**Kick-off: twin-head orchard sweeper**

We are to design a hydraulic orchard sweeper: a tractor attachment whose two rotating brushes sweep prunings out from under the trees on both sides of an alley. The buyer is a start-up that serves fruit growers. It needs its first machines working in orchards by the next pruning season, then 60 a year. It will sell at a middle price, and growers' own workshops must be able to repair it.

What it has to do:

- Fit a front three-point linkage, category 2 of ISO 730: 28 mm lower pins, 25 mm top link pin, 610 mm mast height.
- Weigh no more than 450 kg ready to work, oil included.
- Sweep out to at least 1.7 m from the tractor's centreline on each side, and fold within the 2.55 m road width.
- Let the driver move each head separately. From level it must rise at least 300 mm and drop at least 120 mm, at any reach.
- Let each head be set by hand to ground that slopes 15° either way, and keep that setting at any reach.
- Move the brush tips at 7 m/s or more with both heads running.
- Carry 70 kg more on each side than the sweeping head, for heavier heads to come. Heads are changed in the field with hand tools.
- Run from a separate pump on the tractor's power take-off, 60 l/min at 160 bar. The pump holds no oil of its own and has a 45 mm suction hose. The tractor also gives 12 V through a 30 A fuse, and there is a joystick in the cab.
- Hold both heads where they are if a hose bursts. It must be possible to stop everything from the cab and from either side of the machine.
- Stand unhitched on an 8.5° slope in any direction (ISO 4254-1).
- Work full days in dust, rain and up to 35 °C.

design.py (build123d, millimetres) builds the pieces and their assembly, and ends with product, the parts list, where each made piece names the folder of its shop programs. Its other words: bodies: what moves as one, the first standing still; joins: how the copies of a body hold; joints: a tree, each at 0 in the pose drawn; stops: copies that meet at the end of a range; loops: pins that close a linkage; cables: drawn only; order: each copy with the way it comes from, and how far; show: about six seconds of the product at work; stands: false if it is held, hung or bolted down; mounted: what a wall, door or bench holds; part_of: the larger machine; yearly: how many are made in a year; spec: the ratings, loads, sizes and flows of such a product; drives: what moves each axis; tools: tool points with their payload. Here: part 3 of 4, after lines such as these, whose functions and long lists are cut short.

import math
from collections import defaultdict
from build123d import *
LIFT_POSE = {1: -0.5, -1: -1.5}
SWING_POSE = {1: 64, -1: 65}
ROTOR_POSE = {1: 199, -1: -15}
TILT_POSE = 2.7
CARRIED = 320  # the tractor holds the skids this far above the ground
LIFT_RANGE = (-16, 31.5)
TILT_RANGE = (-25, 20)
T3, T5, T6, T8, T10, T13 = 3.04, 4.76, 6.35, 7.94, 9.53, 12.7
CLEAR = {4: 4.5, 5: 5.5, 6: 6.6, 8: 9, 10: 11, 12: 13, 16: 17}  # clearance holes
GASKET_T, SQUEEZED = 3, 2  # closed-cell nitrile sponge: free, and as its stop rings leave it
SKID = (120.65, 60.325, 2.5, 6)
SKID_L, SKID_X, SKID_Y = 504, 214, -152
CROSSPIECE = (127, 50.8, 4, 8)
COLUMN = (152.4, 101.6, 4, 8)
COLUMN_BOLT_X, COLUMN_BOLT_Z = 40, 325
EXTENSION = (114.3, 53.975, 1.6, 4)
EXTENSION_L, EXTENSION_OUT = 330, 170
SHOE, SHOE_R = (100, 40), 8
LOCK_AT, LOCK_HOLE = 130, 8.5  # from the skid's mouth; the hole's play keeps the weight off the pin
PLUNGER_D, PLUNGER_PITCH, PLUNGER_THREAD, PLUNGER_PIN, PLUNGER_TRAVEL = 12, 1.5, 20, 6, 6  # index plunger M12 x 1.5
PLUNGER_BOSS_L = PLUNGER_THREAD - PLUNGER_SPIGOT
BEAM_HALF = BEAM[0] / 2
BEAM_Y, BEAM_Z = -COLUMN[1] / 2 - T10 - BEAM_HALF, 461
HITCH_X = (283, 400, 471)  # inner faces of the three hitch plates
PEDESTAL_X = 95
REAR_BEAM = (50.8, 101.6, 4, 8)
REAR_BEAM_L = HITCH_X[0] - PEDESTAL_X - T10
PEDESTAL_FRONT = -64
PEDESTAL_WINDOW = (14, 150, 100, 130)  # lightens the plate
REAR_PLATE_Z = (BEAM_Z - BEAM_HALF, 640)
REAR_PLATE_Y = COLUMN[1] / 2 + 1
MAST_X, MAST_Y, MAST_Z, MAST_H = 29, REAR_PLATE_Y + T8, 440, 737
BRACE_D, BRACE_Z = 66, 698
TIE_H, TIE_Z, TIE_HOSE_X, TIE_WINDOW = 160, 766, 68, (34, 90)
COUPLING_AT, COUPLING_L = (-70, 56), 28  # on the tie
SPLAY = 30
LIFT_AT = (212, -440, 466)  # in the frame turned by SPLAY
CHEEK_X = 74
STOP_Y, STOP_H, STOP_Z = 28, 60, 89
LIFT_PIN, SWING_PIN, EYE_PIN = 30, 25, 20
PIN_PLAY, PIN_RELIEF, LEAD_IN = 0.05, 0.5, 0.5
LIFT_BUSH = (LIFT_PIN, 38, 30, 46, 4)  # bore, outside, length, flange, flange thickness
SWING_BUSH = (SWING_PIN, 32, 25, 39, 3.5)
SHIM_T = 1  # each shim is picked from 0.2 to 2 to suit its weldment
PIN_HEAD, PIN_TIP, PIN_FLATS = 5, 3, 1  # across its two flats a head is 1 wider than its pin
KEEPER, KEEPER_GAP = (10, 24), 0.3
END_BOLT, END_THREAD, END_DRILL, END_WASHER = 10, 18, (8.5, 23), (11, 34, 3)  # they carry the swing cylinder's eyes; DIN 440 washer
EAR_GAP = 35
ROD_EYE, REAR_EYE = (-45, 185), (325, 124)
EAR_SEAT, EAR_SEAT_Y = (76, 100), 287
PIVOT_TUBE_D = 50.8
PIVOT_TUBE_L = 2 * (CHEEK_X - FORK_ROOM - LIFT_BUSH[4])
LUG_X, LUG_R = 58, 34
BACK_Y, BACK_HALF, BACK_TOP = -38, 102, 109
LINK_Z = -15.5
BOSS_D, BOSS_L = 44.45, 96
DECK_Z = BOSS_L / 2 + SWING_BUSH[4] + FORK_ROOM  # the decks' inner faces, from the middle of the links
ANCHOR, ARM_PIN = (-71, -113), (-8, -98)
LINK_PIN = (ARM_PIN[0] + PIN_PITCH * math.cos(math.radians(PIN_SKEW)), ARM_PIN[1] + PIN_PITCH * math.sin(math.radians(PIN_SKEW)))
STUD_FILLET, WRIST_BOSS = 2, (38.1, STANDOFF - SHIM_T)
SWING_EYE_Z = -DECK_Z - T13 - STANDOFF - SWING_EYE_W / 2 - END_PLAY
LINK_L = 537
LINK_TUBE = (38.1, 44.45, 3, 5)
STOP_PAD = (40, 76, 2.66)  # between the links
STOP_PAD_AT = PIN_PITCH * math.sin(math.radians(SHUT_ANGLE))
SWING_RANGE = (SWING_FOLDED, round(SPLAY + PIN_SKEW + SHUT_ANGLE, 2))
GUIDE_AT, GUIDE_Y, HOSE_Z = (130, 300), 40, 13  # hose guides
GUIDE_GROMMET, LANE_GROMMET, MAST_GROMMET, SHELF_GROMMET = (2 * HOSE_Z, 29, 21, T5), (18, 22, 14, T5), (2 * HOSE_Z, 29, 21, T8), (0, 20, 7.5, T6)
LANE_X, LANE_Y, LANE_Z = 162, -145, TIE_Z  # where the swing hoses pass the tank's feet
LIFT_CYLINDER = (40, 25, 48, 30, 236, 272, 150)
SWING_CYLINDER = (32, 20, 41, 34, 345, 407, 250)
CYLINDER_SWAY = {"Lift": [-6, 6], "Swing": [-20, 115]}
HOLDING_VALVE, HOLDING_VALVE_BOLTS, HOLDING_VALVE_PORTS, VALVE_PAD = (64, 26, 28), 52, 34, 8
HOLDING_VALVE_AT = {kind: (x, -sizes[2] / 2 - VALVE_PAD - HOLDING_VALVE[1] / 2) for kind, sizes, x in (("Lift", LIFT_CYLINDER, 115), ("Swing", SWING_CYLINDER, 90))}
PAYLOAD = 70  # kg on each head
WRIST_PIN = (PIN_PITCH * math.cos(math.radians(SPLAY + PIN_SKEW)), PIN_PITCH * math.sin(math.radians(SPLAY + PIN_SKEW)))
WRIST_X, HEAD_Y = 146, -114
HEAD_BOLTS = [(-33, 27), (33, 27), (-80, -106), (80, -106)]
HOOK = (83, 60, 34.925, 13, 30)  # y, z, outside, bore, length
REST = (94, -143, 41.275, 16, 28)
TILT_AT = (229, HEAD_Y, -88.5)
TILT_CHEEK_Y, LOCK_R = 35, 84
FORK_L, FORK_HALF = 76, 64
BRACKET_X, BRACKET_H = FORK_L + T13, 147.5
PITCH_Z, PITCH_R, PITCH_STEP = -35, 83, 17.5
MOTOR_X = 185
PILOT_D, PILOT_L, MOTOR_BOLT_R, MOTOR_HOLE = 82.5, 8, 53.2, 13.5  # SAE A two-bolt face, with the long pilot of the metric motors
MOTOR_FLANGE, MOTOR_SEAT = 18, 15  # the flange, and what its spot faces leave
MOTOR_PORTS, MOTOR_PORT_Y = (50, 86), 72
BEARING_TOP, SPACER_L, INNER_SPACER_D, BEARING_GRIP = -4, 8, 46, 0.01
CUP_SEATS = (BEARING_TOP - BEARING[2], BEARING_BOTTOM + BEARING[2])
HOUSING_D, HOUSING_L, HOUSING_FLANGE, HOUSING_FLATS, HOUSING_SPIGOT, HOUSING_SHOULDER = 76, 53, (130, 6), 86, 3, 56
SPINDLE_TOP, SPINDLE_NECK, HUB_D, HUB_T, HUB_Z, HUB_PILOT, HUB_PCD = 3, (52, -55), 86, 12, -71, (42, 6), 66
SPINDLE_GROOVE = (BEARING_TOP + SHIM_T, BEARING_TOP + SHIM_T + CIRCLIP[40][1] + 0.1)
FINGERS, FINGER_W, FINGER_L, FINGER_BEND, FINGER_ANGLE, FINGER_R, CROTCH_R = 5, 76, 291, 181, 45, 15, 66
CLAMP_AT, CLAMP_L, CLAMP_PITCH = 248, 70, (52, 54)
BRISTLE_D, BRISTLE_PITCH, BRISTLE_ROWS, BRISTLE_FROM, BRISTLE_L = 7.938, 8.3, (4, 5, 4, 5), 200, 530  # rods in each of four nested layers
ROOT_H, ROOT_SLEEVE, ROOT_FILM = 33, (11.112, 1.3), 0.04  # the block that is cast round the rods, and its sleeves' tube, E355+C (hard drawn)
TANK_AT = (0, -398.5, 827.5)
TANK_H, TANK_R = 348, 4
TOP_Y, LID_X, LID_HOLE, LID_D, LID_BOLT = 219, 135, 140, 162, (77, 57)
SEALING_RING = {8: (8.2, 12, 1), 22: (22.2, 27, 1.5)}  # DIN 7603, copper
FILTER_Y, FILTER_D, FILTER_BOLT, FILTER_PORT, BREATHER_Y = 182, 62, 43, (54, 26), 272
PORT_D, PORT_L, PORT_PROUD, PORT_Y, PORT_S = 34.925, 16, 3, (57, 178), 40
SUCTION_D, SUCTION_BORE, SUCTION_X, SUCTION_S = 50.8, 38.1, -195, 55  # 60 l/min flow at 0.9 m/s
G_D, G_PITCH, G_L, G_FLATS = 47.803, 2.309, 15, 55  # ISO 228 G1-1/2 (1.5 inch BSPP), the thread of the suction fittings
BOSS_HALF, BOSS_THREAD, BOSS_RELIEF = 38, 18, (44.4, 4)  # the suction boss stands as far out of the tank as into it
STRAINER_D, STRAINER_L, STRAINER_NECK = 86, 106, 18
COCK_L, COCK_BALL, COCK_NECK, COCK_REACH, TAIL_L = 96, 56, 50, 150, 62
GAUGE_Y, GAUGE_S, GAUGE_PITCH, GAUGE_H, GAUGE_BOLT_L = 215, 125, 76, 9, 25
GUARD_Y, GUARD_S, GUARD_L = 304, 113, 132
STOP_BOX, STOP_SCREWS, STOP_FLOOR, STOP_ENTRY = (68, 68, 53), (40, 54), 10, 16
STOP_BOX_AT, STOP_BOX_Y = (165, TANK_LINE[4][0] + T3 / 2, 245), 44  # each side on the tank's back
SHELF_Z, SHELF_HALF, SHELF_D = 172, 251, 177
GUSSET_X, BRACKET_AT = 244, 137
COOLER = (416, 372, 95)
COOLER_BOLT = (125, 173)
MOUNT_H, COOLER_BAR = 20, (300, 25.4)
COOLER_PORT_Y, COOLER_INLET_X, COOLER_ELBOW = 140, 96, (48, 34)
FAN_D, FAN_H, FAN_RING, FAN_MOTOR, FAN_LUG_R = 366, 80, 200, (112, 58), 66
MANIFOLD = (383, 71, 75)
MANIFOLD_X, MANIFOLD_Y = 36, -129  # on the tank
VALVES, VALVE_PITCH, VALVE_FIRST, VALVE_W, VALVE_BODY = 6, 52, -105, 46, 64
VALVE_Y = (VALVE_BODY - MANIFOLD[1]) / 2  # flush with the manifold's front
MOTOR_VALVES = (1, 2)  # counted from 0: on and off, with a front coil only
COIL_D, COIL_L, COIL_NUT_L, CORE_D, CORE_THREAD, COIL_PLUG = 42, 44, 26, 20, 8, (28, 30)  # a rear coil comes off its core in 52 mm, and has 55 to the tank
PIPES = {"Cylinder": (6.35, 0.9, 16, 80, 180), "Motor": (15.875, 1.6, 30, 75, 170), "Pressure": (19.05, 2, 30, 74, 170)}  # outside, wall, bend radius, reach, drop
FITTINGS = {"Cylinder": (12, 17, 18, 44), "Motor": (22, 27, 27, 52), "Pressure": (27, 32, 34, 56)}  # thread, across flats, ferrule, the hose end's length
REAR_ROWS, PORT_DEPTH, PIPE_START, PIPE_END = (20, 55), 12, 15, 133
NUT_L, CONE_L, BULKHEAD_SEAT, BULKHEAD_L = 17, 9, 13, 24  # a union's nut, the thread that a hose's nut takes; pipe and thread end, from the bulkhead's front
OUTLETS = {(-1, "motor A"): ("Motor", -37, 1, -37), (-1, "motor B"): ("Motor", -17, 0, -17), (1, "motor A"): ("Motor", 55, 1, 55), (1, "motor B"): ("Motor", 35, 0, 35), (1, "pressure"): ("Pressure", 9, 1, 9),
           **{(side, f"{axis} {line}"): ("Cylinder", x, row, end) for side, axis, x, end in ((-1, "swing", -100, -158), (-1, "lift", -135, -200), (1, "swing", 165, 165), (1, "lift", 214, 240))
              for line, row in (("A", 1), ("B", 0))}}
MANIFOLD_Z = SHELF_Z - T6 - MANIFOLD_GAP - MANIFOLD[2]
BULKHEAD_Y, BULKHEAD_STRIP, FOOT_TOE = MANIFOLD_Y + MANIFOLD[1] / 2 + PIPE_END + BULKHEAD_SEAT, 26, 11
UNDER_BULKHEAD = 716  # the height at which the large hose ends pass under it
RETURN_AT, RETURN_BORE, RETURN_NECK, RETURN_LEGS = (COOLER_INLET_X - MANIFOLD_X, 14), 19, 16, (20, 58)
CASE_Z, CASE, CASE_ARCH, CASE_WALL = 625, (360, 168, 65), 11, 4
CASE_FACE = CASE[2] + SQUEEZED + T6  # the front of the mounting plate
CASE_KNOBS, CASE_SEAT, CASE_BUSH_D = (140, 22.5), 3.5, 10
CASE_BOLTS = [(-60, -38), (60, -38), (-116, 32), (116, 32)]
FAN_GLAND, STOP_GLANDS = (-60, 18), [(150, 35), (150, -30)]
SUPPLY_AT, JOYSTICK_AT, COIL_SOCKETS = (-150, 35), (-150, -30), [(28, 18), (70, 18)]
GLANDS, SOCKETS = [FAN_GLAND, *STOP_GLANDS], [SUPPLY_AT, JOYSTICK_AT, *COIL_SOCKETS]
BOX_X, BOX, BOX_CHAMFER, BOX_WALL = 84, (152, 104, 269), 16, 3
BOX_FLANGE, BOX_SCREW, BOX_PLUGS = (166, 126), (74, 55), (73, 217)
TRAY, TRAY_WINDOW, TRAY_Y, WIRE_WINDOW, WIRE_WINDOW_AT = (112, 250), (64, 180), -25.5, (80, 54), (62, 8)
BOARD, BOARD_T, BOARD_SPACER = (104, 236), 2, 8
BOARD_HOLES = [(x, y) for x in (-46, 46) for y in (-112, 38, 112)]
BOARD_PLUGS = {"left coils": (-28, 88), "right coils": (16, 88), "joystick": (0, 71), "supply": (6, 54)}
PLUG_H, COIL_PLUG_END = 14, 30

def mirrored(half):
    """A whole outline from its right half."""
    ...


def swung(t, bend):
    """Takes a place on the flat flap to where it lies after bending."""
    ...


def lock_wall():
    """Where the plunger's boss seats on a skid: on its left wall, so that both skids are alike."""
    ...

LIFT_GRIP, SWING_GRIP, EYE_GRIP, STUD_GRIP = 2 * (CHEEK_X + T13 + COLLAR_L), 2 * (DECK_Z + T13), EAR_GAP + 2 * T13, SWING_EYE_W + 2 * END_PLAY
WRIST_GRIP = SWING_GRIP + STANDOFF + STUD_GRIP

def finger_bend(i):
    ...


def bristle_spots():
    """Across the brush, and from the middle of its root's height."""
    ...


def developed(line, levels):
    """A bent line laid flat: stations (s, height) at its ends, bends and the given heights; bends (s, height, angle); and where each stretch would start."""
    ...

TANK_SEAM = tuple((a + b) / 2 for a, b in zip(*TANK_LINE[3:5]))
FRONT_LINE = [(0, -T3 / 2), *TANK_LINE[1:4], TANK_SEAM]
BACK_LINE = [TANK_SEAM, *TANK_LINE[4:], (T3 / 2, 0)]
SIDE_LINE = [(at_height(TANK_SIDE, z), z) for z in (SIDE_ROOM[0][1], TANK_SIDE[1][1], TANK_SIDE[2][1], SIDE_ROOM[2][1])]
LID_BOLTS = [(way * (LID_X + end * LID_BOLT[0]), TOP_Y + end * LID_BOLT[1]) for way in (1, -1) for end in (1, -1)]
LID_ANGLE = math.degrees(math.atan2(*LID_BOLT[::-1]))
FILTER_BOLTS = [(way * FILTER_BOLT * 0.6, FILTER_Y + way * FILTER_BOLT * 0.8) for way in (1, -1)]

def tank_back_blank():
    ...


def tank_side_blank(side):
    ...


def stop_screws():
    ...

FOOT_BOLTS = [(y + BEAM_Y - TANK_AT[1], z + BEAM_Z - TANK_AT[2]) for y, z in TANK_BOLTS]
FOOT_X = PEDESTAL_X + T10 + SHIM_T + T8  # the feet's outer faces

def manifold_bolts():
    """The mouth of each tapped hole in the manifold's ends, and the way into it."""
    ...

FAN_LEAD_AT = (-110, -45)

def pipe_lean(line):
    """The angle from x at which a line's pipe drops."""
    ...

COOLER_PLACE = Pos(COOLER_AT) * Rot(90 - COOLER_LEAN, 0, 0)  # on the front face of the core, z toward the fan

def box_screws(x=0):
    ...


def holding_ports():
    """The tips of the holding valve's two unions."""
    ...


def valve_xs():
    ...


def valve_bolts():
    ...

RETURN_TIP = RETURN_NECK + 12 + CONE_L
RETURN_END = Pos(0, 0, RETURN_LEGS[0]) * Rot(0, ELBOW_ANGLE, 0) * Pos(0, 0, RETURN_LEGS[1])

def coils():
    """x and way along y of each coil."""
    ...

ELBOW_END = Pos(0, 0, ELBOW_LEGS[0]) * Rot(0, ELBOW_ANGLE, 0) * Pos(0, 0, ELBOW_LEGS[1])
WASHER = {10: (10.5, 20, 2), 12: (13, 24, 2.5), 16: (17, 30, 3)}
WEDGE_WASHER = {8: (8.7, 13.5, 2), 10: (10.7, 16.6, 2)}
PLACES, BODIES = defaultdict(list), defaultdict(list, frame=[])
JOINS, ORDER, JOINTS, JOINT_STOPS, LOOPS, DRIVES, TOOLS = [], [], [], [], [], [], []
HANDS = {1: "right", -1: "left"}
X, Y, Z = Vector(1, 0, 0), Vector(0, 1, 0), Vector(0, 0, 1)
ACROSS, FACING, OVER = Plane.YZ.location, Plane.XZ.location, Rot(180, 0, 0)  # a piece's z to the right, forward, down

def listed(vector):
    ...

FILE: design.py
class Unit:
    """A sub-assembly. Its pieces are given in its frame, as on the right side, in the order in which they are fitted."""

    def __init__(self, name, body, frame, side=1, steps=None):
        self.name, self.body, self.frame, self.side, self.steps = name, body, frame, side, [] if steps is None else steps

    def at(self, place=Location(), side=None, body=None):
        """The same sub-assembly from another frame, side or body."""
        return Unit(self.name, body or self.body, self.frame * place, side or self.side, self.steps)

    def point(self, *xyz):
        x, y, z = (self.frame * Pos(*xyz)).position
        return Vector(self.side * x, y, z)

    def way(self, direction):
        return self.point(direction) - self.point(0, 0, 0)

    def place(self, piece, place=Location(), flip="z"):
        """One more copy; flip is the axis in which the piece is symmetric, and so serves on the left too."""
        here = self.at(place)
        x, z = (here.way(axis) * (self.side if flip == name else 1) for name, axis in (("x", X), ("z", Z)))
        PLACES[piece].append(Plane(here.point(0, 0, 0), x_dir=x, z_dir=z).location)
        BODIES[self.body].append(f"{piece}-{len(PLACES[piece])}")
        return BODIES[self.body][-1]

    def step(self, parts, way, travel):
        self.steps.append({"put": parts, "from": listed(self.way(way).normalized()), "travel": travel} if self.steps else {"put": parts})

    def detour(self, count, *moves):
        """The way of the last steps goes on by further moves."""
        for step in self.steps[-count:]:
            step["path"] = [listed(Vector(step.pop("from")) * step.pop("travel")), *[listed(self.way(move)) for move in moves]]

    def weld(self, piece, place, way, travel, *to, flip="z"):
        part = self.place(piece, place, flip)
        self.step([part], way, travel)
        JOINS.extend([part, other, "weld"] for other in to)
        return part

    def put(self, piece, place=Location(), travel=40, way=Z, flip="y", **joins):
        """A piece that comes along its own axis."""
        part = self.place(piece, place, flip)
        self.at(place).step([part], way, travel)
        JOINS.extend([part, other, how] for how, other in joins.items())
        return part

    def fit(self, unit, way, travel):
        ORDER.append({"group": unit.name, "steps": unit.steps})
        self.step(["@" + unit.name], way, travel)

    def bolt(self, d, length, place, grip):
        """A bolt with a lock nut, from M10 on with washers; place is on the work, under the head."""
        washer = WASHER[d][2] if d in WASHER else 0
        for face, fastener, travel in ((place, f"Bolt M{d}x{length}", length), (place * Pos(0, 0, -grip) * OVER, f"Lock nut M{d}", length - grip)):
            if washer:
                self.put(f"Washer M{d}", face, length - grip)
            self.put(fastener, face * Pos(0, 0, washer), travel + 2)

    def shim(self, d, place, way, travel):
        """Fills the gap round a bolt or pin where one weldment straddles another; it is slid in edgewise."""
        part = self.place(f"Shim {d}", place, "y")
        self.step([part], way, travel)
        return part

    def thrust_shims(self, d, middle, half, way, travel):
        """One on each inner face of a fork: they set the end play, and keep the bushes' flanges off the paint."""
        for end in (Location(), OVER):
            self.shim(d, middle * end * Pos(0, 0, half - SHIM_T), way, travel)

    def locked(self, d, length, place):
        """A bolt in a tapped hole, on a wedge washer."""
        self.put(f"Wedge washer M{d}", place, 10)
        self.put(f"Bolt M{d}x{length}", place * Pos(0, 0, WEDGE_WASHER[d][2]), length + 2)

    def sealed(self, piece, d, place, travel):
        """A plug or screw on a copper ring."""
        self.put(f"Sealing ring {d}", place, 10)
        self.put(piece, place * Pos(0, 0, SEALING_RING[d][2]), travel)

    def hose_end(self, kind, place, travel=20):
        """Screwed onto a union whose tip is place; gives where the hose leaves it."""
        self.put(f"{kind} hose end", place, travel)
        return self.at(place * Pos(0, 0, FITTINGS[kind][3]))

    def keeper(self, piece, d, place, seat):
        """Welded on seat, beside the head of the pin that will bear on place."""
        self.at(place).weld(piece, Pos((d + PIN_FLATS + KEEPER[0]) / 2 + KEEPER_GAP, 0, T5 / 2), Z, 20, seat)

    def pin(self, piece, d, place, grip):
        """A pin whose head bears on place, with shim and circlip on its end."""
        self.put(piece, place * OVER, grip + 12, -Z)
        self.put(f"Shim {d}", place * OVER * Pos(0, 0, grip), 10)
        self.put(f"Circlip {d}", place * OVER * Pos(0, 0, grip + SHIM_T + 0.25), 10)

    def hinge(self, name, on, at, axis, **more):
        JOINTS.append({"name": name, "type": "hinge", "on": on, "moves": self.body, "at": listed(self.point(at)), "axis": listed(self.way(axis) * self.side), **more})

    def slide(self, name, on, at, axis, **more):
        JOINTS.append({"name": name, "type": "slide", "on": on, "moves": self.body, "at": listed(self.point(at)), "axis": listed(self.way(axis)), **more})

    def loop(self, other, at, axis):
        LOOPS.append({"between": [other, self.body], "at": listed(self.point(at)), "axis": listed(self.way(axis))})


ORIGIN = (0, 0, 0)
machine = Unit("machine", "frame", Pos(0, 0, CARRIED), steps=[])
SHOULDER = Rot(0, 0, SPLAY) * Pos(LIFT_AT)


def on_beam(x):
    return Pos(x, BEAM_Y, BEAM_Z) * ACROSS


def level_head(spot, grip):
    """Where the head of a level pin bears: on the outer side, with x toward its keeper below."""
    return Pos(grip / 2, *spot) * ACROSS * Rot(0, 0, -90)


def upright_head(spot, middle):
    """Where the head of an upright pin bears: on top, so that its weight keeps it in, with x toward its keeper."""
    return Pos(*spot, middle + SWING_GRIP / 2) * Rot(0, 0, -45)


def on_skid(side):
    return Pos(side * SKID_X, SKID_Y, SKID[1] / 2) * FACING


def fit_extension(side, skid):
    """Greased, and slid in from the front. The plunger springs into one hole at work and into the other for parking; held back, it lets the extension come out for cleaning."""
    extension, plunger = f"{HANDS[side]} extension", f"{HANDS[side]} plunger"
    unit = Unit(extension, extension, machine.frame * on_skid(side) * Pos(0, 0, SKID_L / 2))
    tube = unit.weld("Skid extension", Location(), Z, 0)
    shoe = unit.weld("Skid shoe", Pos(0, -(EXTENSION[1] + T5) / 2, -SHOE[1] / 2) * FACING, -Y, 20, tube)
    machine_at(unit).fit(unit, Z, EXTENSION_L + 10)
    seat = machine.at(on_skid(side) * lock_wall() * Pos(0, 0, PLUNGER_BOSS_L))
    knob = seat.at(body=plunger)
    parts = [seat.place("Plunger body"), knob.place("Plunger pin")]
    seat.step(parts, Z, 30)
    knob.slide(plunger, "frame", ORIGIN, Z, range=[0, PLUNGER_TRAVEL], holds_by=parts)
    unit.slide(extension, "frame", (0, 0, -LOCK_AT), Z, range=[0, EXTENSION_L], comes_out=True, after={plunger: PLUNGER_TRAVEL}, holds_by=[parts[1], tube])
    JOINT_STOPS.append({"joint": extension, "at": 0, "between": [shoe, skid]})


def fit_stand():
    stand = Unit("stand", "frame", machine.frame)
    cross = stand.weld("Crosspiece", Pos(0, 0, SKID[1] - CROSSPIECE[1] / 2) * ACROSS, Z, 0)
    skids = {}
    for side in HANDS:
        skids[side] = stand.weld("Skid", on_skid(side), X * side, 30, cross)
        stand.at(on_skid(side) * lock_wall()).weld("Plunger boss", Location(), Z, 20, skids[side])
    column = stand.weld("Column", Pos(0, 0, SKID[1]), Z, 30, cross)
    for x in (COLUMN_BOLT_X, -COLUMN_BOLT_X):
        stand.weld("Crush tube", Pos(x, 0, COLUMN_BOLT_Z) * FACING, -Y, 110, column)
    machine.fit(stand, Z, 0)
    for side, skid in skids.items():
        fit_extension(side, skid)


def fit_frame():
    frame = Unit("carrier", "frame", machine.frame)
    halves = [frame.at(side=side) for side in HANDS]
    beam = frame.weld("Beam", on_beam(0), Z, 0)
    pedestals = [half.weld("Pedestal plate", on_beam(PEDESTAL_X + T10 / 2), X, 400, beam) for half in halves]
    plate = frame.weld("Column plate", Pos(0, BEAM_Y + BEAM_HALF + T10 / 2, COLUMN_BOLT_Z) * FACING, Y, 160, beam, *pedestals)
    frame.weld("Column rib", Pos(0, BEAM_Y + BEAM_HALF, BEAM_Z - BEAM_HALF) * ACROSS, -Z, 130, beam, plate)
    for half, pedestal in zip(halves, pedestals):
        rear = half.weld("Rear beam", Pos(0, BEAM_HALF + REAR_BEAM[0] / 2, 0) * on_beam(HITCH_X[0] - REAR_BEAM_L / 2), Y, 130, beam, pedestal)
        inner = frame.weld(f"{HANDS[half.side].title()} shoulder plate", on_beam(half.side * (HITCH_X[0] + T13 / 2)), X * half.side, 220, beam, rear)
        half.weld("Middle hitch plate", on_beam(HITCH_X[1] + T13 / 2), X, 90, beam)
        half.weld("Outer hitch plate", on_beam(HITCH_X[2] + T13 / 2), X, 30, beam)
        shoulder = half.at(SHOULDER)
        outer = shoulder.weld("Outer cheek", Pos(CHEEK_X + T13 / 2, 0, 0) * ACROSS, -Y, 60, beam)
        for way in (1, -1):
            shoulder.weld("Stop plate", Pos(0, STOP_Y + T13 / 2, way * STOP_Z) * FACING, Z * way, 90, inner, outer)
        seat = shoulder.weld("Ear seat", Pos(0, EAR_SEAT_Y, BEAM_Z + BEAM_HALF + T13 / 2 - LIFT_AT[2]), Z, 60, beam, rear, inner)
        for way, cheek in ((-1, inner), (1, outer)):
            collar = shoulder.weld("Pivot collar", Rot(0, way * 90, 0) * Pos(0, 0, CHEEK_X + T13), X * way, 20, cheek, flip="y")
            ear = shoulder.weld("Cylinder ear", Pos(way * (EAR_GAP + T13) / 2, *REAR_EYE) * ACROSS, Z, 40, seat)
        shoulder.keeper("Pin keeper", LIFT_PIN, level_head((0, 0), LIFT_GRIP), collar)
        shoulder.keeper("Pin keeper", EYE_PIN, level_head(REAR_EYE, EYE_GRIP), ear)
    back = frame.weld("Rear plate", Pos(0, REAR_PLATE_Y + T8 / 2, sum(REAR_PLATE_Z) / 2) * FACING, Y, 60, *pedestals)
    masts = [half.weld("Mast plate", Pos(MAST_X + T8 / 2, MAST_Y, MAST_Z) * ACROSS, Y, 40, back) for half in halves]
    tie = frame.weld("Mast tie", TIE_PLACE, Z, 460, *masts)
    frame.weld("Mast brace", Pos(0, MAST_Y - T8, BRACE_Z), Z, 130, tie, *pedestals)
    frame.weld("Carrier plate", CASE_PLACE * Pos(0, 0, -T6 / 2), -Y, 100, *pedestals)
    machine.fit(frame, Z, 360)
    for x in (COLUMN_BOLT_X, -COLUMN_BOLT_X):
        machine.bolt(16, 140, Pos(x, BEAM_Y + BEAM_HALF, COLUMN_BOLT_Z) * FACING, T10 + COLUMN[1])
    for side in HANDS:
        machine.at(side=side).put("Mast grommet", TIE_PLACE * Pos(TIE_HOSE_X, 0), 20)
    machine.put("Pressure coupling", COUPLING_PLACE, 100)
    machine.put("Pressure bulkhead nut", COUPLING_PLACE * Pos(0, 0, -T8) * OVER, 30)
    return machine.hose_end("Pressure", COUPLING_PLACE * Pos(0, 0, -COUPLING_L) * OVER)


CASE_PLACE = Pos(0, BEAM_Y + PEDESTAL_FRONT - T6, CASE_Z) * FACING
TIE_PLACE = Pos(0, MAST_Y - T8 / 2, TIE_Z) * FACING
COUPLING_PLACE = TIE_PLACE * Pos(*COUPLING_AT, -T8 / 2) * OVER


def fit_bushes(unit, tube, place, size, length, outside):
    for end in (Location(), OVER):
        unit.put(f"Bush {size[0]}", place * end * Pos(0, 0, length / 2), size[2], press=tube)
    unit.put("Grease nipple", place * ACROSS * Pos(0, 0, outside / 2), 8)


def knuckle_unit(shoulder):
    hand = HANDS[shoulder.side]
    unit = Unit(f"{hand} knuckle", f"{hand} knuckle", shoulder.frame * Rot(-LIFT_POSE[shoulder.side], 0, 0), shoulder.side)
    back = unit.weld("Knuckle back", Pos(0, BACK_Y - T13 / 2, 0) * FACING, Z, 0)
    top, bottom = (unit.weld("Knuckle deck", Pos(0, 0, LINK_Z + way * (DECK_Z + T13 / 2)), -Y, 30, back) for way in (1, -1))
    unit.weld("Anchor stud", Pos(*ANCHOR, LINK_Z - DECK_Z - T13) * OVER, -Z, 30, bottom, flip="y")
    lugs = []
    for way in (-1, 1):
        ear = unit.weld("Knuckle ear", Pos(way * (EAR_GAP + T13) / 2, 0, 0) * ACROSS, Z, 80, back, top)
        lugs.append(unit.weld("Pivot lug", Pos(way * LUG_X, 0, 0) * ACROSS, Y, 30, back))
        lugs.append(unit.weld("Knuckle rib", Pos(way * (EAR_GAP + T13) / 2, 0, 0) * ACROSS, Y, 30, back))
    unit.keeper("Pin keeper", EYE_PIN, level_head(ROD_EYE, EYE_GRIP), ear)
    for pin in (ARM_PIN, LINK_PIN):
        unit.keeper("Pin keeper", SWING_PIN, upright_head(pin, LINK_Z), top)
    tube = unit.weld("Pivot tube", ACROSS, X, 180, *lugs)
    fit_bushes(unit, tube, ACROSS, LIFT_BUSH, PIVOT_TUBE_L, PIVOT_TUBE_D)
    return unit


def link_unit(knuckle, name, pin, outward):
    """x runs along the link, y outward."""
    name = f"{HANDS[knuckle.side]} {name}"
    unit = Unit(name, name, knuckle.frame * Pos(*pin, LINK_Z) * Rot(0, 0, SWING_POSE[knuckle.side] - SPLAY - 90), knuckle.side)
    lower = unit.weld("Link tube", Pos(LINK_L / 2, 0, -LINK_TUBE[1] / 2), Z, 0)
    upper = unit.weld("Link tube", Pos(LINK_L / 2, 0, LINK_TUBE[1] / 2), Z, 30, lower)
    seats = [Pos(x, 0, 0) * Rot(0, 0, outward * 90) for x in (0, LINK_L)]
    bosses = [unit.weld("Link boss", seat, X * way, 30, lower, upper) for seat, way in zip(seats, (-1, 1))]
    along = STOP_PAD_AT if outward < 0 else LINK_L - STOP_PAD_AT
    pad = unit.weld("Stop pad", Pos(along, -outward * (LINK_TUBE[0] + STOP_PAD[2]) / 2, 0) * FACING, -Y * outward, 20, lower, upper)
    guides = [Pos(x, GUIDE_Y, 0) * ACROSS for x in GUIDE_AT if outward > 0]
    for guide in guides:
        unit.weld("Hose guide", guide, Y, 30, lower, upper)
    for guide in guides:
        unit.put("Guide grommet", guide, 15)
    for boss, seat in zip(bosses, seats):
        fit_bushes(unit, boss, seat, SWING_BUSH, BOSS_L, BOSS_D)
    return unit, pad, bosses


def wrist_unit(arm):
    name = f"{HANDS[arm.side]} wrist"
    unit = Unit(name, name, arm.frame * Pos(LINK_L, 0, 0) * Rot(0, 0, 90 - SWING_POSE[arm.side]), arm.side)
    plate = unit.weld("Wrist plate", Pos(WRIST_X + T13 / 2, HEAD_Y, 0) * ACROSS, Z, 0)
    top = unit.weld("Wrist top", Pos(0, 0, DECK_Z + T13 / 2), Z, 30, plate)
    bottom = unit.weld("Wrist bottom", Pos(0, 0, -DECK_Z - T13 / 2), -X, 30, plate)
    unit.weld("Wrist boss", Pos(*WRIST_PIN, -SWING_GRIP / 2) * OVER, -Z, 20, bottom, flip="y")
    for pin in ((0, 0), WRIST_PIN):
        unit.keeper("Wrist keeper", SWING_PIN, upright_head(pin, 0), top)
    for y, z in mirrored([REST[:2]]):
        unit.weld("Rest sleeve", Pos(WRIST_X + T13, HEAD_Y + y, z) * ACROSS, X, 20, plate, flip="y")
    return unit


def fit_adapter(wrist):
    """The head plate is lowered onto the wrist, hangs there by its hook sleeves, and is bolted."""
    unit = Unit(f"{HANDS[wrist.side]} adapter", wrist.body, wrist.frame, wrist.side)
    face = Pos(WRIST_X + T13, HEAD_Y, 0) * ACROSS
    plate = unit.weld("Head plate", face * Pos(0, 0, T10 / 2), Z, 0)
    for way in (1, -1):
        unit.weld("Hook sleeve", face * Pos(way * HOOK[0], HOOK[1], 0) * OVER, -X, 20, plate, flip="y")
        unit.weld("Tilt cheek", Pos(TILT_AT) * Pos(0, way * (TILT_CHEEK_Y + T6 / 2), 0) * FACING, X, 20, plate)
    fitter = machine_at(wrist)
    fitter.fit(unit, Z, 10)
    fitter.detour(1, X * 60)
    for y, z in HEAD_BOLTS:
        fitter.bolt(12, 45, face * Pos(y, z, T10), T10 + T13)


def machine_at(unit):
    """The whole machine, seen from a sub-assembly's frame."""
    return Unit(machine.name, unit.body, unit.frame, unit.side, machine.steps)


def fit_head(wrist):
    hand, side = HANDS[wrist.side], wrist.side
    fork = Unit(f"{hand} fork", f"{hand} head", wrist.frame * Pos(TILT_AT) * Rot(0, -TILT_POSE, 0), side)
    head = machine_at(fork)
    end = fork.weld("Fork end", Pos(FORK_L + T13 / 2, 0, 0) * ACROSS, Z, 0)
    for way in (1, -1):
        fork.weld("Fork side", Pos(0, way * (TILT_CHEEK_Y + SHIM_T + 1.5 * T6), 0) * FACING, -X, 20, end)
    bracket = Unit(f"{hand} bracket", fork.body, fork.frame, side)
    upright = bracket.weld("Bracket upright", Pos(BRACKET_X + T13 / 2, 0, 0) * ACROSS, Z, 0)
    bracket.weld("Motor plate", Pos(MOTOR_X, 0, -BRACKET_H - T13 / 2), -Z, 20, upright)
    seat = Pos(MOTOR_X, 0, -BRACKET_H - T13)
    tilt = len(JOINTS)
    head.hinge(f"{hand} tilt", wrist.body, ORIGIN, -Y, range=[a - TILT_POSE for a in TILT_RANGE])
    rotor = fit_drive(bracket.at(seat))
    fork.fit(bracket, X, 40)
    for z in (PITCH_Z, PITCH_Z - PITCH_R):  # the pitch is set by moving the lower bolt to another of three holes, so it is no joint here
        fork.locked(10, 25, Pos(FORK_L, 0, z) * ACROSS * OVER)
    head.fit(fork, X, 100)
    for way in (1, -1):
        for z, slide in ((0, Z), (-LOCK_R, -Z)):
            cheek = Pos(0, way * (TILT_CHEEK_Y + T6), z) * Rot(-way * 90, 0, 0)
            shim = head.shim(13, cheek, slide, 50)
            head.bolt(12, 35, cheek * Pos(0, 0, SHIM_T + T6), SHIM_T + 2 * T6)
    JOINTS[tilt]["holds_by"] = [shim, f"Tilt cheek-{len(PLACES['Tilt cheek'])}"]  # the bolts in the arc slots squeeze both cheeks
    fit_star(machine_at(rotor))
    return head.at(seat)


def fit_drive(head):
    """z is zero under the motor plate."""
    hand, side = HANDS[head.side], head.side
    turn = Rot(0, 0, ROTOR_POSE[side])
    fixed = Unit(f"{hand} bearing unit", head.body, head.frame, side)
    turning = fixed.at(turn, body=f"{hand} rotor")
    housing = fixed.put("Bearing housing")
    upper, lower = Pos(0, 0, CUP_SEATS[0]), Pos(0, 0, CUP_SEATS[1]) * OVER
    cups, cones = zip(*[(fixed.place("Bearing cup", seat, "y"), turning.place("Bearing cone", seat, "y")) for seat in (lower, upper)])
    fixed.step([cups[0], cones[0]], -Z, 40)
    fixed.put("Shaft seal", Pos(0, 0, -HOUSING_L), 12, -Z, press=housing)
    spindle = turning.put("Spindle", travel=60, way=-Z)
    turning.put("End cap", Pos(0, 0, HUB_Z - HUB_PILOT[1] + 2 * LEAD_IN), 12, -Z, press=spindle)
    turning.put("Inner spacer", Pos(0, 0, CUP_SEATS[1]))
    fixed.step([cups[1], cones[1]], Z, 40)
    JOINS.extend([ring, seat, "press"] for rings, seat in ((cups, housing), (cones, spindle)) for ring in rings)
    turning.put("Shim 40", Pos(0, 0, BEARING_TOP), 12)
    turning.put("Circlip 40", Pos(0, 0, SPINDLE_GROOVE[0] + 0.05), 12)
    head.fit(fixed, -Z, 20)

    rotor, face = head.at(turn, body=turning.body), Pos(0, 0, T13)
    motor = [head.place("Motor body", face, "x"), rotor.place("Motor shaft", face, "y"), rotor.place("Motor key", face, "y")]
    head.step(motor, Z, 60)
    for x in (MOTOR_BOLT_R, -MOTOR_BOLT_R):
        head.put("Cap screw M12x50", Pos(x, 0, T13 + MOTOR_SEAT), 50.2 + MOTOR_FLANGE - MOTOR_SEAT)
        head.put("Lock nut M12", Pos(x, 0, -HOUSING_FLANGE[1]) * OVER, 20)
    rotor.hinge(f"{hand} rotor", head.body, (0, 0, sum(CUP_SEATS) / 2), -Z)
    # Each motor has its own valve: 314 Nm at 138 bar, 350 at the relief pressure. Both run at 140 rpm on 24 l/min each; one alone, with its regulator opened to 43, reaches 250.
    DRIVES.append({"joint": f"{hand} rotor", "by": motor[:2], "rated": 314, "peak": 350, "speed": 1500})
    # The brushes carry nothing: the payload is what a 100 kg tiller head would add to the wrist
    TOOLS.append({"on": spindle, "at": listed(rotor.point(0, 0, HUB_Z)), "payload_kg": PAYLOAD})
    return rotor


def fit_star(rotor):
    star = Unit(f"{HANDS[rotor.side]} star", rotor.body, rotor.frame * Pos(0, 0, HUB_Z - T6 / 2), rotor.side)
    star.put("Spider")
    corners = GridLocations(*CLAMP_PITCH, 2, 2).locations
    for i in range(FINGERS):
        finger = star.at(swung(T6, finger_bend(i)) * Rot(0, 0, i * 360 / FINGERS) * Pos(CLAMP_AT, 0, T6 / 2))
        # A brush is cast on its clamp plate and changed as one piece. In work the rods bend and fan out
        brush = Unit(f"{HANDS[star.side]} brush {i + 1}", star.body, finger.frame * Pos(0, 0, -T6 - ROOT_H / 2), star.side)
        plate = brush.put("Brush clamp", Pos(0, 0, -(ROOT_H + T3) / 2))
        sleeves = [brush.place("Root sleeve", spot, "y") for spot in corners]
        brush.step(sleeves, Z, 20)
        rods = [brush.place("Bristle", Pos(BRISTLE_FROM - CLAMP_AT, *spot) * ACROSS, "y") for spot in bristle_spots()]
        brush.step(rods, X, 100)
        root = brush.place("Brush root", flip="y")
        brush.steps.append({"put": [root], "in_place": "poured"})
        JOINS.extend([part, root, "glue"] for part in (plate, *sleeves, *rods))
        finger.fit(brush, -Z, 20)
        for spot in corners:
            finger.bolt(8, 55, spot, T6 + ROOT_H + T3)
    rotor.fit(star, -Z, 20)
    for spot in PolarLocations(HUB_PCD / 2, FINGERS):
        rotor.locked(10, 20, spot * Pos(0, 0, HUB_Z - T6) * OVER)


def fit_cylinder(kind, sizes, base, anchor, mover, eye, axis, way):
    """A cylinder from anchor on base to eye on mover; axis is that of its pins, on base."""
    name, side = f"{HANDS[base.side]} {kind.lower()}", base.side
    start, end = (base.frame * Pos(anchor)).position, (mover.frame * Pos(eye)).position
    length = (end - start).length
    barrel = Unit(machine.name, f"{name} barrel", Plane(start, x_dir=end - start, z_dir=base.at(side=1).way(axis)).location, side, machine.steps)
    rod = barrel.at(Pos(length, 0, 0), body=f"{name} rod")
    parts = [barrel.place(f"{kind} barrel"), rod.place(f"{kind} rod"), rod.place(f"{kind} eye")]
    unit = Unit(f"{name} cylinder", barrel.body, barrel.frame, side)
    unit.step(parts, Y, 0)
    valve = unit.at(Pos(*HOLDING_VALVE_AT[kind], 0))
    valve.put("Holding valve", travel=20, way=-Y, flip="x")
    for x in (HOLDING_VALVE_BOLTS / 2, -HOLDING_VALVE_BOLTS / 2):
        valve.put("Cap screw M5x35", Pos(x, -HOLDING_VALVE[1] / 2, 0) * FACING, 38)
    ends = [valve.hose_end("Cylinder", Pos(port)) for port in holding_ports()]
    barrel.fit(unit, way, 100)
    barrel.hinge(f"{name} barrel", base.body, ORIGIN, Z, range=CYLINDER_SWAY[kind])
    JOINTS.append({"name": f"{name} stroke", "type": "slide", "on": barrel.body, "moves": rod.body, "at": listed(barrel.point(sizes[4], 0, 0)), "axis": listed(barrel.way(X)),
                   "range": [round(sizes[5] - length, 2), round(sizes[5] + sizes[6] - length, 2)]})
    rod.loop(mover.body, ORIGIN, Z)
    return ends, parts[:2]


def fit_arm(side):
    hand = HANDS[side]
    shoulder = machine.at(SHOULDER, side)
    knuckle = machine_at(unit := knuckle_unit(shoulder))
    shoulder.fit(unit, -Y, 120)
    shoulder.thrust_shims(LIFT_PIN, ACROSS, CHEEK_X, Z, 160)
    shoulder.pin("Lift pin", LIFT_PIN, level_head((0, 0), LIFT_GRIP), LIFT_GRIP)
    knuckle.hinge(f"{hand} lift", "frame", ORIGIN, -X, range=[a - LIFT_POSE[side] for a in LIFT_RANGE])
    lifter, by = fit_cylinder("Lift", LIFT_CYLINDER, shoulder, (0, *REAR_EYE), knuckle, (0, *ROD_EYE), -X, Y)
    for unit, eye in ((shoulder, REAR_EYE), (knuckle, ROD_EYE)):
        unit.thrust_shims(EYE_PIN, Pos(0, *eye) * ACROSS, EAR_GAP / 2, Z, 50)
        unit.pin("Eye pin", EYE_PIN, level_head(eye, EYE_GRIP), EYE_GRIP)
    DRIVES.append({"joint": f"{hand} lift", "by": by, "rated": 1900, "peak": 2300, "speed": 12, "brake": True})

    swing = [a - SWING_POSE[side] for a in SWING_RANGE]
    (arm, pad, _), (link, _, bosses) = link_unit(knuckle, "arm", ARM_PIN, -1), link_unit(knuckle, "link", LINK_PIN, 1)
    # The pads meet with 2 mm of stroke left. A push of 5 kN on the head then bends the links to 120 MPa, and adds nothing to cylinder and stud.
    JOINT_STOPS.append({"joint": f"{hand} swing", "at": swing[1], "between": [pad, bosses[0]]})
    for unit, pin, name in ((arm, ARM_PIN, "swing"), (link, LINK_PIN, "link")):
        machine_at(unit).fit(unit, X, 100)
        knuckle.thrust_shims(SWING_PIN, Pos(*pin, LINK_Z), DECK_Z, -Y, 70)
        knuckle.pin("Swing pin", SWING_PIN, upright_head(pin, LINK_Z), SWING_GRIP)
        unit.hinge(f"{hand} {name}", knuckle.body, ORIGIN, Z, range=swing)
    wrist = machine_at(unit := wrist_unit(arm))
    machine_at(arm).fit(unit, X, 120)
    for pin in ((0, 0), WRIST_PIN):
        wrist.thrust_shims(SWING_PIN, Pos(*pin), DECK_Z, Y, 70)
    wrist.pin("Swing pin", SWING_PIN, upright_head((0, 0), 0), SWING_GRIP)
    wrist.put("Wrist pin", upright_head(WRIST_PIN, 0) * OVER, WRIST_GRIP + 12, -Z)
    wrist.put(f"Shim {SWING_PIN}", Pos(*WRIST_PIN, -SWING_GRIP / 2 - WRIST_BOSS[1]) * OVER, 30)
    wrist.hinge(f"{hand} wrist", arm.body, ORIGIN, -Z, range=swing)
    wrist.loop(link.body, (*WRIST_PIN, 0), Z)
    anchor, eye = (*ANCHOR, LINK_Z + SWING_EYE_Z), (*WRIST_PIN, SWING_EYE_Z)
    swinger, by = fit_cylinder("Swing", SWING_CYLINDER, knuckle, anchor, wrist, eye, -Z, Z)
    for unit, spot in ((knuckle, anchor), (wrist, eye)):
        tip = Pos(spot) * OVER * Pos(0, 0, STUD_GRIP / 2)
        unit.put("End washer", tip, 10)
        unit.locked(END_BOLT, 20, tip * Pos(0, 0, END_WASHER[2]))
    DRIVES.append({"joint": f"{hand} swing", "by": by, "rated": 600, "peak": 1100, "speed": 20, "brake": True})

    fit_adapter(wrist)
    head = fit_head(wrist)
    return {"frame": machine.at(side=side), "shoulder": shoulder, "lifter": lifter, "knuckle": knuckle, "swinger": swinger, "link": link, "wrist": wrist, "head": head}


def fit_electrics():
    front = machine.at(CASE_PLACE)
    case = Unit("junction housing", "frame", front.frame)
    case.put("Junction housing")
    for piece, nut, spots in (("Cable gland", "Gland nut", GLANDS), ("Coil socket", "Socket nut", COIL_SOCKETS), ("Supply socket", "Socket nut", [SUPPLY_AT]), ("Joystick socket", "Socket nut", [JOYSTICK_AT])):
        for spot in spots:
            case.put(piece, Pos(*spot) * OVER, 60)
            case.put(nut, Pos(*spot, CASE_SEAT), 70)
    front.fit(case, Z, 100)
    for spot in COIL_SOCKETS:
        front.put("Coil plug", Pos(*spot) * OVER, 20)
    face = Pos(0, 0, CASE_FACE)
    for piece, z in (("Housing bush", 0), ("Housing spacer", CASE_SEAT)):  # bedded in sealant; the screws clamp metal on metal
        front.step([front.place(piece, Pos(*spot, z)) for spot in CASE_BOLTS], Z, 70)
    front.put("Housing gasket", Pos(0, 0, CASE[2] + GASKET_T / 2), 20)
    deck = Unit("mounting plate", "frame", front.frame)
    plate = deck.weld("Mounting plate", face * Pos(0, 0, -T6 / 2), Z, 0)
    for x in (BOX_X, -BOX_X):
        deck.weld("Tray", tray_place(x) * Pos(0, 0, -T5 / 2), Z, 20, plate)
    front.fit(deck, Z, 30)
    front.step([front.place("Cap screw M6x80", face * Pos(*spot)) for spot in CASE_BOLTS], Z, 85)
    for x, piece, thick in ((BOX_X, "Relay board", BOARD_T), (-BOX_X, "Power module", 4)):
        tray, spots = front.at(tray_place(x)), [Pos(*hole) for hole in BOARD_HOLES]
        tray.step([tray.place("Board spacer", spot) for spot in spots], Z, 20)
        tray.put(piece, Pos(0, 0, BOARD_SPACER), 90)
        tray.step([tray.place("Cap screw M4x16", spot * Pos(0, 0, BOARD_SPACER + thick)) for spot in spots], Z, 20)
    for x in (BOX_X, -BOX_X):
        front.put("Cover gasket", face * Pos(x, 0, GASKET_T / 2), 270)
        front.step([front.place("Stop ring M5", face * Pos(*spot)) for spot in box_screws(x)], Z, 20)
        cover = Unit(f"{HANDS[x // BOX_X]} cover", "frame", front.frame * face * Pos(x, 0, SQUEEZED))
        box = cover.put("Cover box")
        cover.put("Cover frame", Pos(0, 0, BOX_WALL + T3 / 2), 270)
        for z in BOX_PLUGS:
            cover.put("Hole plug", Pos(0, BOX[1] / 2, z) * Rot(-90, 0, 0), 15, snap=box)
        front.fit(cover, Z, 270)
        front.step([front.place("Cap screw M5x16", face * Pos(*spot, SQUEEZED + BOX_WALL + T3)) for spot in box_screws(x)], Z, 20)
    return front


def tray_place(x):
    """The top of a tray, with y toward the mounting plate."""
    return Pos(x, TRAY_Y, CASE_FACE + TRAY[1] / 2) * Rot(-90, 0, 0)


def panels(start, blank):
    """Where the flat of a tank sheet lies for each of its panels."""
    places = [start]
    for bend in blank[2]:
        places.append(places[-1] * swung(T3, bend))
    return places


STOP_PLACE = Pos(STOP_BOX_AT) * ACROSS

def fit_tank():
    tank = Unit("tank", "frame", machine.frame * Pos(TANK_AT))
    halves = [tank.at(side=side) for side in HANDS]
    down = (Vector(0, *BACK_LINE[1]) - Vector(0, *BACK_LINE[0])).normalized()
    start = Plane((0, *TANK_SEAM), x_dir=X, z_dir=X.cross(down)).location
    top = Pos(0, 0, TANK_H + T3 / 2)
    front = tank.weld("Tank front", Pos(0, *FRONT_LINE[0]) * FACING, Z, 0)
    tank.weld("Top doubler", top * Pos(0, TOP_Y, -T3 - T10 / 2), -Z, 60, front)
    back = tank.weld("Tank back", start, Y - Z, 60, front)
    for half in halves:
        half.weld("Baffle", Pos(FOOT_X - T8 / 2, 0, 0) * ACROSS, X, 220, back, front)
    along = developed(BACK_LINE, [])[2][2] + math.dist(*BACK_LINE[2:4]) - SUCTION_S
    suction = panels(start, tank_back_blank())[2] * Pos(SUCTION_X, along, 0)
    tank.at(suction).weld("Suction boss", Location(), Z, 60, back)
    ports = []
    for side in HANDS:
        rise = Vector(side * (SIDE_LINE[1][0] - SIDE_LINE[0][0]), 0, SIDE_LINE[1][1] - SIDE_LINE[0][1])
        low, _, high = panels(Plane((side * SIDE_LINE[0][0], 0, SIDE_LINE[0][1]), x_dir=Y, z_dir=Y.cross(rise)).location, tank_side_blank(side))
        high *= Pos(0, developed(SIDE_LINE, [])[2][2], 0)
        wall = Unit(f"{HANDS[side]} wall", "frame", tank.frame)
        sheet = wall.weld(f"{HANDS[side].title()} tank side", low, Z, 0)
        JOINS.extend([sheet, other, "weld"] for other in (front, back))
        for y in PORT_Y:
            ports.append(low * Pos(y, PORT_S, side * T3 / 2) * Rot(90 - 90 * side, 0, 0))
            wall.at(ports[-1]).weld("Port boss", Location(), Z, 30, sheet)
        wall.at(high).weld("Side guard", Plane((GUARD_Y, GUARD_S, side * T3 / 2), x_dir=Y * side, z_dir=X).location, Z * side, 20, sheet)
        if side > 0:
            gauge = high * Pos(GAUGE_Y, GAUGE_S, T3 / 2)
            wall.at(gauge).weld("Gauge doubler", Pos(0, 0, -T3 - T13 / 2), -Z, 20, sheet)
        tank.fit(wall, X * side, 100)
    shelf = tank.weld("Shelf", Pos(0, 0, SHELF_Z - T6 / 2), -Y, 30, front)
    brackets, feet, lane = [], [], Pos(Vector(LANE_X, LANE_Y, LANE_Z) - Vector(TANK_AT)) * FACING
    for half in halves:
        feet.append(half.weld("Tank foot", Pos(FOOT_X - T8 / 2, 0, 0) * ACROSS, -Z, 130, back))
        half.weld("Hose bracket", lane, X, 30, feet[-1])
        half.weld("Stop bracket", STOP_PLACE * Pos(0, 0, -T5 / 2), Y, 20, back)
        half.weld("Shelf gusset", Pos(GUSSET_X, -T3 / 2, SHELF_Z - T6) * ACROSS, -Y - Z, 40, front, shelf)
        brackets.append(half.weld("Cooler bracket", Pos(BRACKET_AT, 0, 0) * ACROSS, Z, 200, front, shelf))
        tab = half.side * (MANIFOLD[0] + T5) / 2 - (SHIM_T if half.side < 0 else 0)  # the right tab places the bank, and shims fill up to the left one
        tank.weld("Manifold tab", Pos(MANIFOLD_X + tab, MANIFOLD_Y, MANIFOLD_Z) * ACROSS, -Z, 30, shelf)
    tank.weld("Bulkhead", Pos(0, BULKHEAD_Y + T5 / 2, 0) * FACING, -Z, 40, back, *feet)
    for way in (1, -1):
        tank.at(Pos(TANK_AT).inverse() * COOLER_PLACE).weld("Cooler bar", Pos(0, way * COOLER_BOLT[1], -COOLER[2] - MOUNT_H - T6 / 2), Z, 30, *brackets)
    machine.fit(tank, Z, 200)

    tank = machine_at(tank)
    window = Vector(0, BEAM_Y + PEDESTAL_WINDOW[0], BEAM_Z + PEDESTAL_WINDOW[1] + 40) - Vector(TANK_AT)
    halves = [tank.at(side=side) for side in HANDS]
    for half in halves:
        for (y, z), slide in zip(FOOT_BOLTS, (-Z, -Z, -Y)):
            half.shim(13, Pos(PEDESTAL_X + T10, y, z) * ACROSS, slide, 90)
            half.bolt(12, 45, Pos(FOOT_X, y, z) * ACROSS, FOOT_X - PEDESTAL_X)
            half.detour(2, window - Vector(0, y, z), X * 600)  # washer and nut come through the pedestal's window
        half.put("Lane grommet", lane * Rot(0, 0, 90), 15)
    tank.put("Shelf grommet", Pos(*FAN_LEAD_AT, SHELF_Z - T6 / 2), 15)
    for port in ports:
        tank.sealed("Port plug", 22, port * Pos(0, 0, PORT_PROUD), 20)
    tail = fit_suction(tank, tank.at(suction))
    tank.put("Level gauge", gauge, 20)
    for spot in GridLocations(0, GAUGE_PITCH, 1, 2):
        tank.put("Gauge bolt", gauge * spot * Pos(0, 0, GAUGE_H), 30)
    for half in halves:
        lid = top * Pos(LID_X, TOP_Y, 0) * Rot(0, 0, LID_ANGLE)
        half.put("Lid gasket", lid * Pos(0, 0, GASKET_T / 2), 20)
        half.step([half.place("Stop ring M8", top * Pos(*spot), "y") for spot in LID_BOLTS[:2]], Z, 20)
        half.put("Tank lid", lid * Pos(0, 0, SQUEEZED + T5 / 2), 20)
    tank.put("Return filter", top * Pos(0, FILTER_Y, 0), 200)
    tank.put("Breather", top * Pos(0, BREATHER_Y, 0), 20)
    for spots, z in ((LID_BOLTS, SQUEEZED + T5), (FILTER_BOLTS, 8)):
        for spot in spots:
            tank.sealed("Bolt M8x20", 8, top * Pos(*spot, z), 24)
    return tank, tail


def fit_suction(tank, boss):
    """The strainer comes in through the left cleaning hole. The pump's hose leaves elbow and cock rearward, over the swing hoses."""
    boss.put("Strainer", OVER * Pos(0, 0, BOSS_HALF), 20)
    middle = boss.point(0, 0, G_L - BOSS_HALF - STRAINER_L / 2 - 28)
    tank.detour(1, Z * 130, tank.point(-LID_X, TOP_Y, 0) - Vector(middle.X, middle.Y, tank.point(ORIGIN).Z), Z * 220)
    elbow = boss.at(Pos(0, 0, BOSS_HALF - G_L) * Rot(0, 0, -90))
    elbow.put("Suction elbow", travel=20)
    cock = elbow.at(ELBOW_END * Rot(0, 0, -90))
    lever = cock.at(body="cock lever")
    parts = [cock.place("Suction cock", flip="y"), lever.place("Cock lever", flip="y")]
    cock.step(parts, Z, 20)
    lever.hinge("suction cock", "frame", (0, 0, COCK_L / 2), -X, range=[0, 90], holds_by=parts)
    tail = cock.at(Pos(0, 0, COCK_L))
    tail.put("Hose tail", travel=20)
    return tail


def fit_stop(half):
    """The button looks outward, at shoulder height and behind all that moves."""
    bracket = half.at(STOP_PLACE)
    box = bracket.at(Pos(STOP_BOX_Y, 0))
    box.step([box.place("Stop box", flip="x"), box.place("Stop button", Pos(0, 0, STOP_BOX[2]), "x")], Z, 20)
    bracket.step([bracket.place("Cap screw M4x16", Pos(*spot, STOP_FLOOR), "x") for spot in stop_screws()], Z, 65)
    gland = box.at(Pos(0, -STOP_BOX[1] / 2, STOP_ENTRY) * Rot(90, 0, 0))
    gland.put("Cable gland", travel=15)
    return gland


def fit_valves(tank):
    """The bank is built with its pipes, and slid in from the front: their unions enter the bulkhead."""
    bank = tank.at(Pos(MANIFOLD_X, MANIFOLD_Y, MANIFOLD_Z))
    unit = Unit("valve bank", "frame", bank.frame)
    unit.put("Manifold")
    unit.step([unit.place("Motor valve body" if n in MOTOR_VALVES else "Valve body", Pos(x, VALVE_Y, 0)) for n, x in enumerate(valve_xs())], -Z, 20)
    unit.step([unit.place("Cap screw M5x55", Pos(*spot, -VALVE_W) * OVER) for spot in valve_bolts()], -Z, 60)
    tails = {}
    for line, (kind, x, row, _) in sorted(OUTLETS.items(), key=lambda outlet: outlet[1][2]):
        drop = PIPES[kind][4]
        port = Pos(x - MANIFOLD_X, MANIFOLD[1] / 2, REAR_ROWS[row]) * Rot(-90, 0, 0) * Rot(0, 0, pipe_lean(line))
        union = unit.put(f"{kind} union", port, 20)
        end_for_end = kind == "Cylinder" and row == 0
        pipe = unit.place(f"{kind} pipe", port * Pos(drop, 0, PIPE_START + PIPE_END) * Rot(0, 180, 0) if end_for_end else port, "y")
        unit.step([pipe], Y, 30)
        JOINS.append([pipe, union, "crimp"])  # the nuts press a cutting ring into each end of the pipe
        tails[line] = port * Pos(drop, 0, PIPE_END + BULKHEAD_SEAT)
        unit.put(f"{kind} bulkhead union", tails[line], 25, crimp=pipe)
    bank.fit(unit, -Y, 200)
    for mouth, way in manifold_bolts():
        face, packing = Plane(mouth, x_dir=Y, z_dir=-way).location, SHIM_T if way.X > 0 else 0
        if packing:
            bank.shim(CLEAR[8], face, -Z, 100)
        bank.locked(8, 20, face * Pos(0, 0, packing + T5))
    for line, tail in tails.items():
        bank.put(f"{OUTLETS[line][0]} bulkhead nut", tail * Pos(0, 0, T5), BULKHEAD_L)
    ends = {line: bank.hose_end("Cylinder", tail * Pos(0, 0, BULKHEAD_L)) for line, tail in tails.items() if OUTLETS[line][0] == "Cylinder"}
    for line in [line for line in reversed(tails) if line not in ends]:  # between the tank's feet: they come from the front, under the bulkhead, the upper row first
        ends[line] = bank.hose_end(OUTLETS[line][0], tails[line] * Pos(0, 0, BULKHEAD_L), CONE_L + 1)
        bank.detour(1, Z * (CARRIED + UNDER_BULKHEAD - ends[line].point(ORIGIN).Z), -Y * 400)
    for x, way in coils():  # each is fitted, and changed, with the bank in its place and no line opened
        core = Pos(x, VALVE_Y, -VALVE_W / 2) * Rot(0, 0, 90 + 90 * way) * FACING * Pos(0, 0, VALVE_BODY / 2)
        bank.put("Valve coil", core, COIL_L + CORE_THREAD + 1)
        bank.put("Coil nut", core * Pos(0, 0, COIL_L), CORE_THREAD + 2)
        bank.detour(2, -Z * 100)
    outlet = Pos(*RETURN_AT, MANIFOLD[2]) * Rot(0, 0, 90)
    bank.put("Return adaptor", outlet, 30)
    bank.put("Return hose end", outlet * Pos(0, 0, RETURN_TIP), 20)
    ends["return"] = bank.at(outlet * Pos(0, 0, RETURN_TIP) * RETURN_END)
    return bank, ends


def fit_cooler():
    cooler = machine.at(COOLER_PLACE)
    wheel = cooler.at(body="fan")
    spots = GridLocations(2 * COOLER_BOLT[0], 2 * COOLER_BOLT[1], 2, 2).locations
    cooler.step([cooler.place("Rubber mount", spot * Pos(0, 0, -COOLER[2] - MOUNT_H)) for spot in spots], Z, 24)
    cooler.step([cooler.place("Lock nut M6", spot * Pos(0, 0, -COOLER[2] - MOUNT_H - T6) * OVER) for spot in spots], -Z, 13)
    parts = [cooler.place("Cooler core"), cooler.place("Fan case"), wheel.place("Fan wheel")]
    cooler.step(parts, Z, 100)
    cooler.step([cooler.place("Cap screw M6x100", spot) for spot in spots], Z, 105)
    wheel.hinge("fan", "frame", (0, 0, FAN_H + 20), Z)
    DRIVES.append({"joint": "fan", "by": parts[1:], "rated": 0.4, "peak": 0.9, "speed": 14400})
    return cooler


fit_stand()
INLET = fit_frame()
ARMS = {side: fit_arm(side) for side in HANDS}
CASE_FRONT = fit_electrics()
TANK, SUCTION = fit_tank()
STOPS = {side: fit_stop(TANK.at(side=side)) for side in HANDS}
BANK, HOSE_ENDS = fit_valves(TANK)
COOLER_FRONT = fit_cooler()

# ---------------------------------------------------------------- hoses and cables

CABLES = []
# Compact two-braid hoses DN19, DN12 and DN6, for 215 bar or more, which bear bends of 95, 70 and 45 mm: 60 l/min flow at 3.5 m/s, and so do a motor's 24
LEAD_Z, MAIN_HOSE, MOTOR_HOSE, SMALL_HOSE = 731, 27, 20, 13
BEHIND_Y, BEHIND_Z = 100, 613  # where the motor hoses pass behind the shoulders


def route(d, *corners):
    """Straight runs between corners (unit, x, y, z), joined by bends of 3.5 diameters in a hose and 3.3 in a lead."""
    points = [unit.point(*xyz) for unit, *xyz in corners]
    ways = [(b - a).normalized() for a, b in zip(points, points[1:])]
    through = [(corners[0][0].body, points[0], ways[0])]
    for (unit, *_), point, before, after in zip(corners[1:], points[1:], ways, ways[1:]):
        back = (3.5 if d >= SMALL_HOSE else 3.3) * d * math.tan(math.radians(before.get_angle(after) / 2))
        through += [(unit.body, point - before * back, before), (unit.body, point + after * back, after)]
    through.append((corners[-1][0].body, points[-1], ways[-1]))
    CABLES.append({"d": d, "finish": "black rubber", "through": [[body, listed(point), listed(way)] for body, point, way in through]})


def leaving(end, length):
    """Straight out of a hose end."""
    return [(end, 0, 0, 0), (end, 0, 0, length)]


def to_motor(arm, level):
    """Through the mast tie, behind the shoulder, along the outer link, and in a loop round the wrist to a port of the motor."""
    z, port, half = level * HOSE_Z, T13 + MOTOR_PORTS[level > 0], arm["frame"]
    return [(half, TIE_HOSE_X, -20, TIE_Z + z), (half, TIE_HOSE_X, 150, TIE_Z + z), (half, 300, BEHIND_Y, BEHIND_Z + z), (half, 550, -140, BEHIND_Z - 40 + z),
            (arm["link"], 75, GUIDE_Y, z), (arm["link"], GUIDE_AT[1] + 40, GUIDE_Y, z), (arm["head"], -70, 290, port + 90), (arm["head"], 0, MOTOR_PORT_Y + 80, port), (arm["head"], 0, MOTOR_PORT_Y, port)]


for side, arm in ARMS.items():
    half = arm["frame"]
    for line, way in (("B", -1), ("A", 1)):
        route(MOTOR_HOSE, *leaving(HOSE_ENDS[side, f"motor {line}"], 35), *to_motor(arm, way))
        lane = LANE_X + way * LANE_GROMMET[0] / 2
        route(SMALL_HOSE, *leaving(HOSE_ENDS[side, f"swing {line}"], 25), (half, lane, LANE_Y - 30, LANE_Z), (half, lane, 12, LANE_Z), (half, lane, 12, 300), (half, lane + 70, -110, 175),
              *leaving(arm["swinger"][way > 0], 85)[::-1])
        valve = arm["lifter"][way < 0]
        x, y, _ = valve.point(0, 0, 55)
        route(SMALL_HOSE, *leaving(HOSE_ENDS[side, f"lift {line}"], 40), (half, abs(x) + 22, y - 10, 715 + 10 * way), *leaving(valve, 55)[::-1])
route(MAIN_HOSE, *leaving(HOSE_ENDS[1, "pressure"], 75), *leaving(INLET, 40)[::-1])
ELBOW_Y, ELBOW_Z = COOLER_PORT_Y - COOLER_ELBOW[1], -COOLER[2] - COOLER_ELBOW[0]
route(MAIN_HOSE, *leaving(HOSE_ENDS["return"], 30), (COOLER_FRONT, COOLER_INLET_X, 50, ELBOW_Z), (COOLER_FRONT, COOLER_INLET_X, ELBOW_Y, ELBOW_Z))
FILTER_INLET = TANK.at(Pos(0, FILTER_Y - FILTER_PORT[0], TANK_H + T3 / 2 + FILTER_PORT[1]) * FACING)
# 280 mm from cooler to filter: the free hose between its ends lets the cooler move on its mounts
route(MAIN_HOSE, (COOLER_FRONT, 0, -ELBOW_Y, ELBOW_Z), (FILTER_INLET, 0, 0, 120), (FILTER_INLET, 0, 0, 0))

MODULE_END = CASE_FACE + TRAY[1] / 2 - 99  # the face of the module's sockets


def from_plug(name, x, top):
    """Up from a plug of the relay board."""
    z = CASE_FACE + TRAY[1] / 2 - BOARD_PLUGS[name][1]
    return [(CASE_FRONT, x, TRAY_Y + BOARD_SPACER + BOARD_T + PLUG_H, z), (CASE_FRONT, x, top, z)]


def to_module(x, y, z):
    """Forward to a socket of the power module."""
    return [(CASE_FRONT, x, y, z), (CASE_FRONT, x, y, MODULE_END)]


def from_socket(x, y, z):
    """From the tails of a socket into the housing."""
    return [(CASE_FRONT, x, y, 14), (CASE_FRONT, x, y, z)]


route(9, *from_socket(*SUPPLY_AT, 46), *to_module(-86, 6, 46))
route(7, *from_plug("supply", 92, 34), (CASE_FRONT, 92, -4, 56), *to_module(-52, -8, 56))
route(7, *from_plug("joystick", 58, 32), (CASE_FRONT, 52, 6, 44), (CASE_FRONT, 20, -58, 44), (CASE_FRONT, -100, -58, 44), *from_socket(JOYSTICK_AT[0], JOYSTICK_AT[1] - 4, 44)[::-1])
route(5, *from_socket(JOYSTICK_AT[0], JOYSTICK_AT[1] + 5, 34), *to_module(-94, -10, 34))  # the cab's stop and start buttons
for (side, gland), spot, (x, lane, y) in zip(STOPS.items(), STOP_GLANDS, ((-70, 140, -2), (-81, 132, -10))):
    over = gland.point(0, 0, 55) - Vector(0, 0, CARRIED)
    route(6, (gland, 0, 0, -13), (gland, 0, 0, 55), (machine, lane, 0, over.Z - 30), (machine, lane, -70, 860), (machine, lane, -70, CASE_Z + spot[1]),
          (CASE_FRONT, *spot, -55), (CASE_FRONT, *spot, 32), (CASE_FRONT, 100, y, 32), *to_module(x, y, 32))
# A harness from each coil socket to three valves: every coil has its own lead and plug
PLUG_Z, LEAD_PITCH = -VALVE_W / 2 - COIL_PLUG[1], 6
for hand, (x, y), valves in zip(("left", "right"), COIL_SOCKETS, (valve_xs()[:3], valve_xs()[3:])):
    route(8, *from_plug(f"{hand} coils", x + 12, 32), *from_socket(x, y, 50)[::-1])
    for n, valve in enumerate(valves, -1):
        for way in [way for at, way in coils() if at == valve]:
            lane, rise, coil = x + n * LEAD_PITCH, way * LEAD_PITCH / 2, VALVE_Y + way * (VALVE_BODY + COIL_L) / 2
            route(5, (CASE_FRONT, lane, y - rise, -COIL_PLUG_END), (CASE_FRONT, lane, y - rise, -52 - rise), (CASE_FRONT, lane, LEAD_Z + rise - CASE_Z, -52 - rise),
                  (machine, lane, -420, LEAD_Z + rise), (BANK, valve, coil, PLUG_Z - 35), (BANK, valve, coil, PLUG_Z))
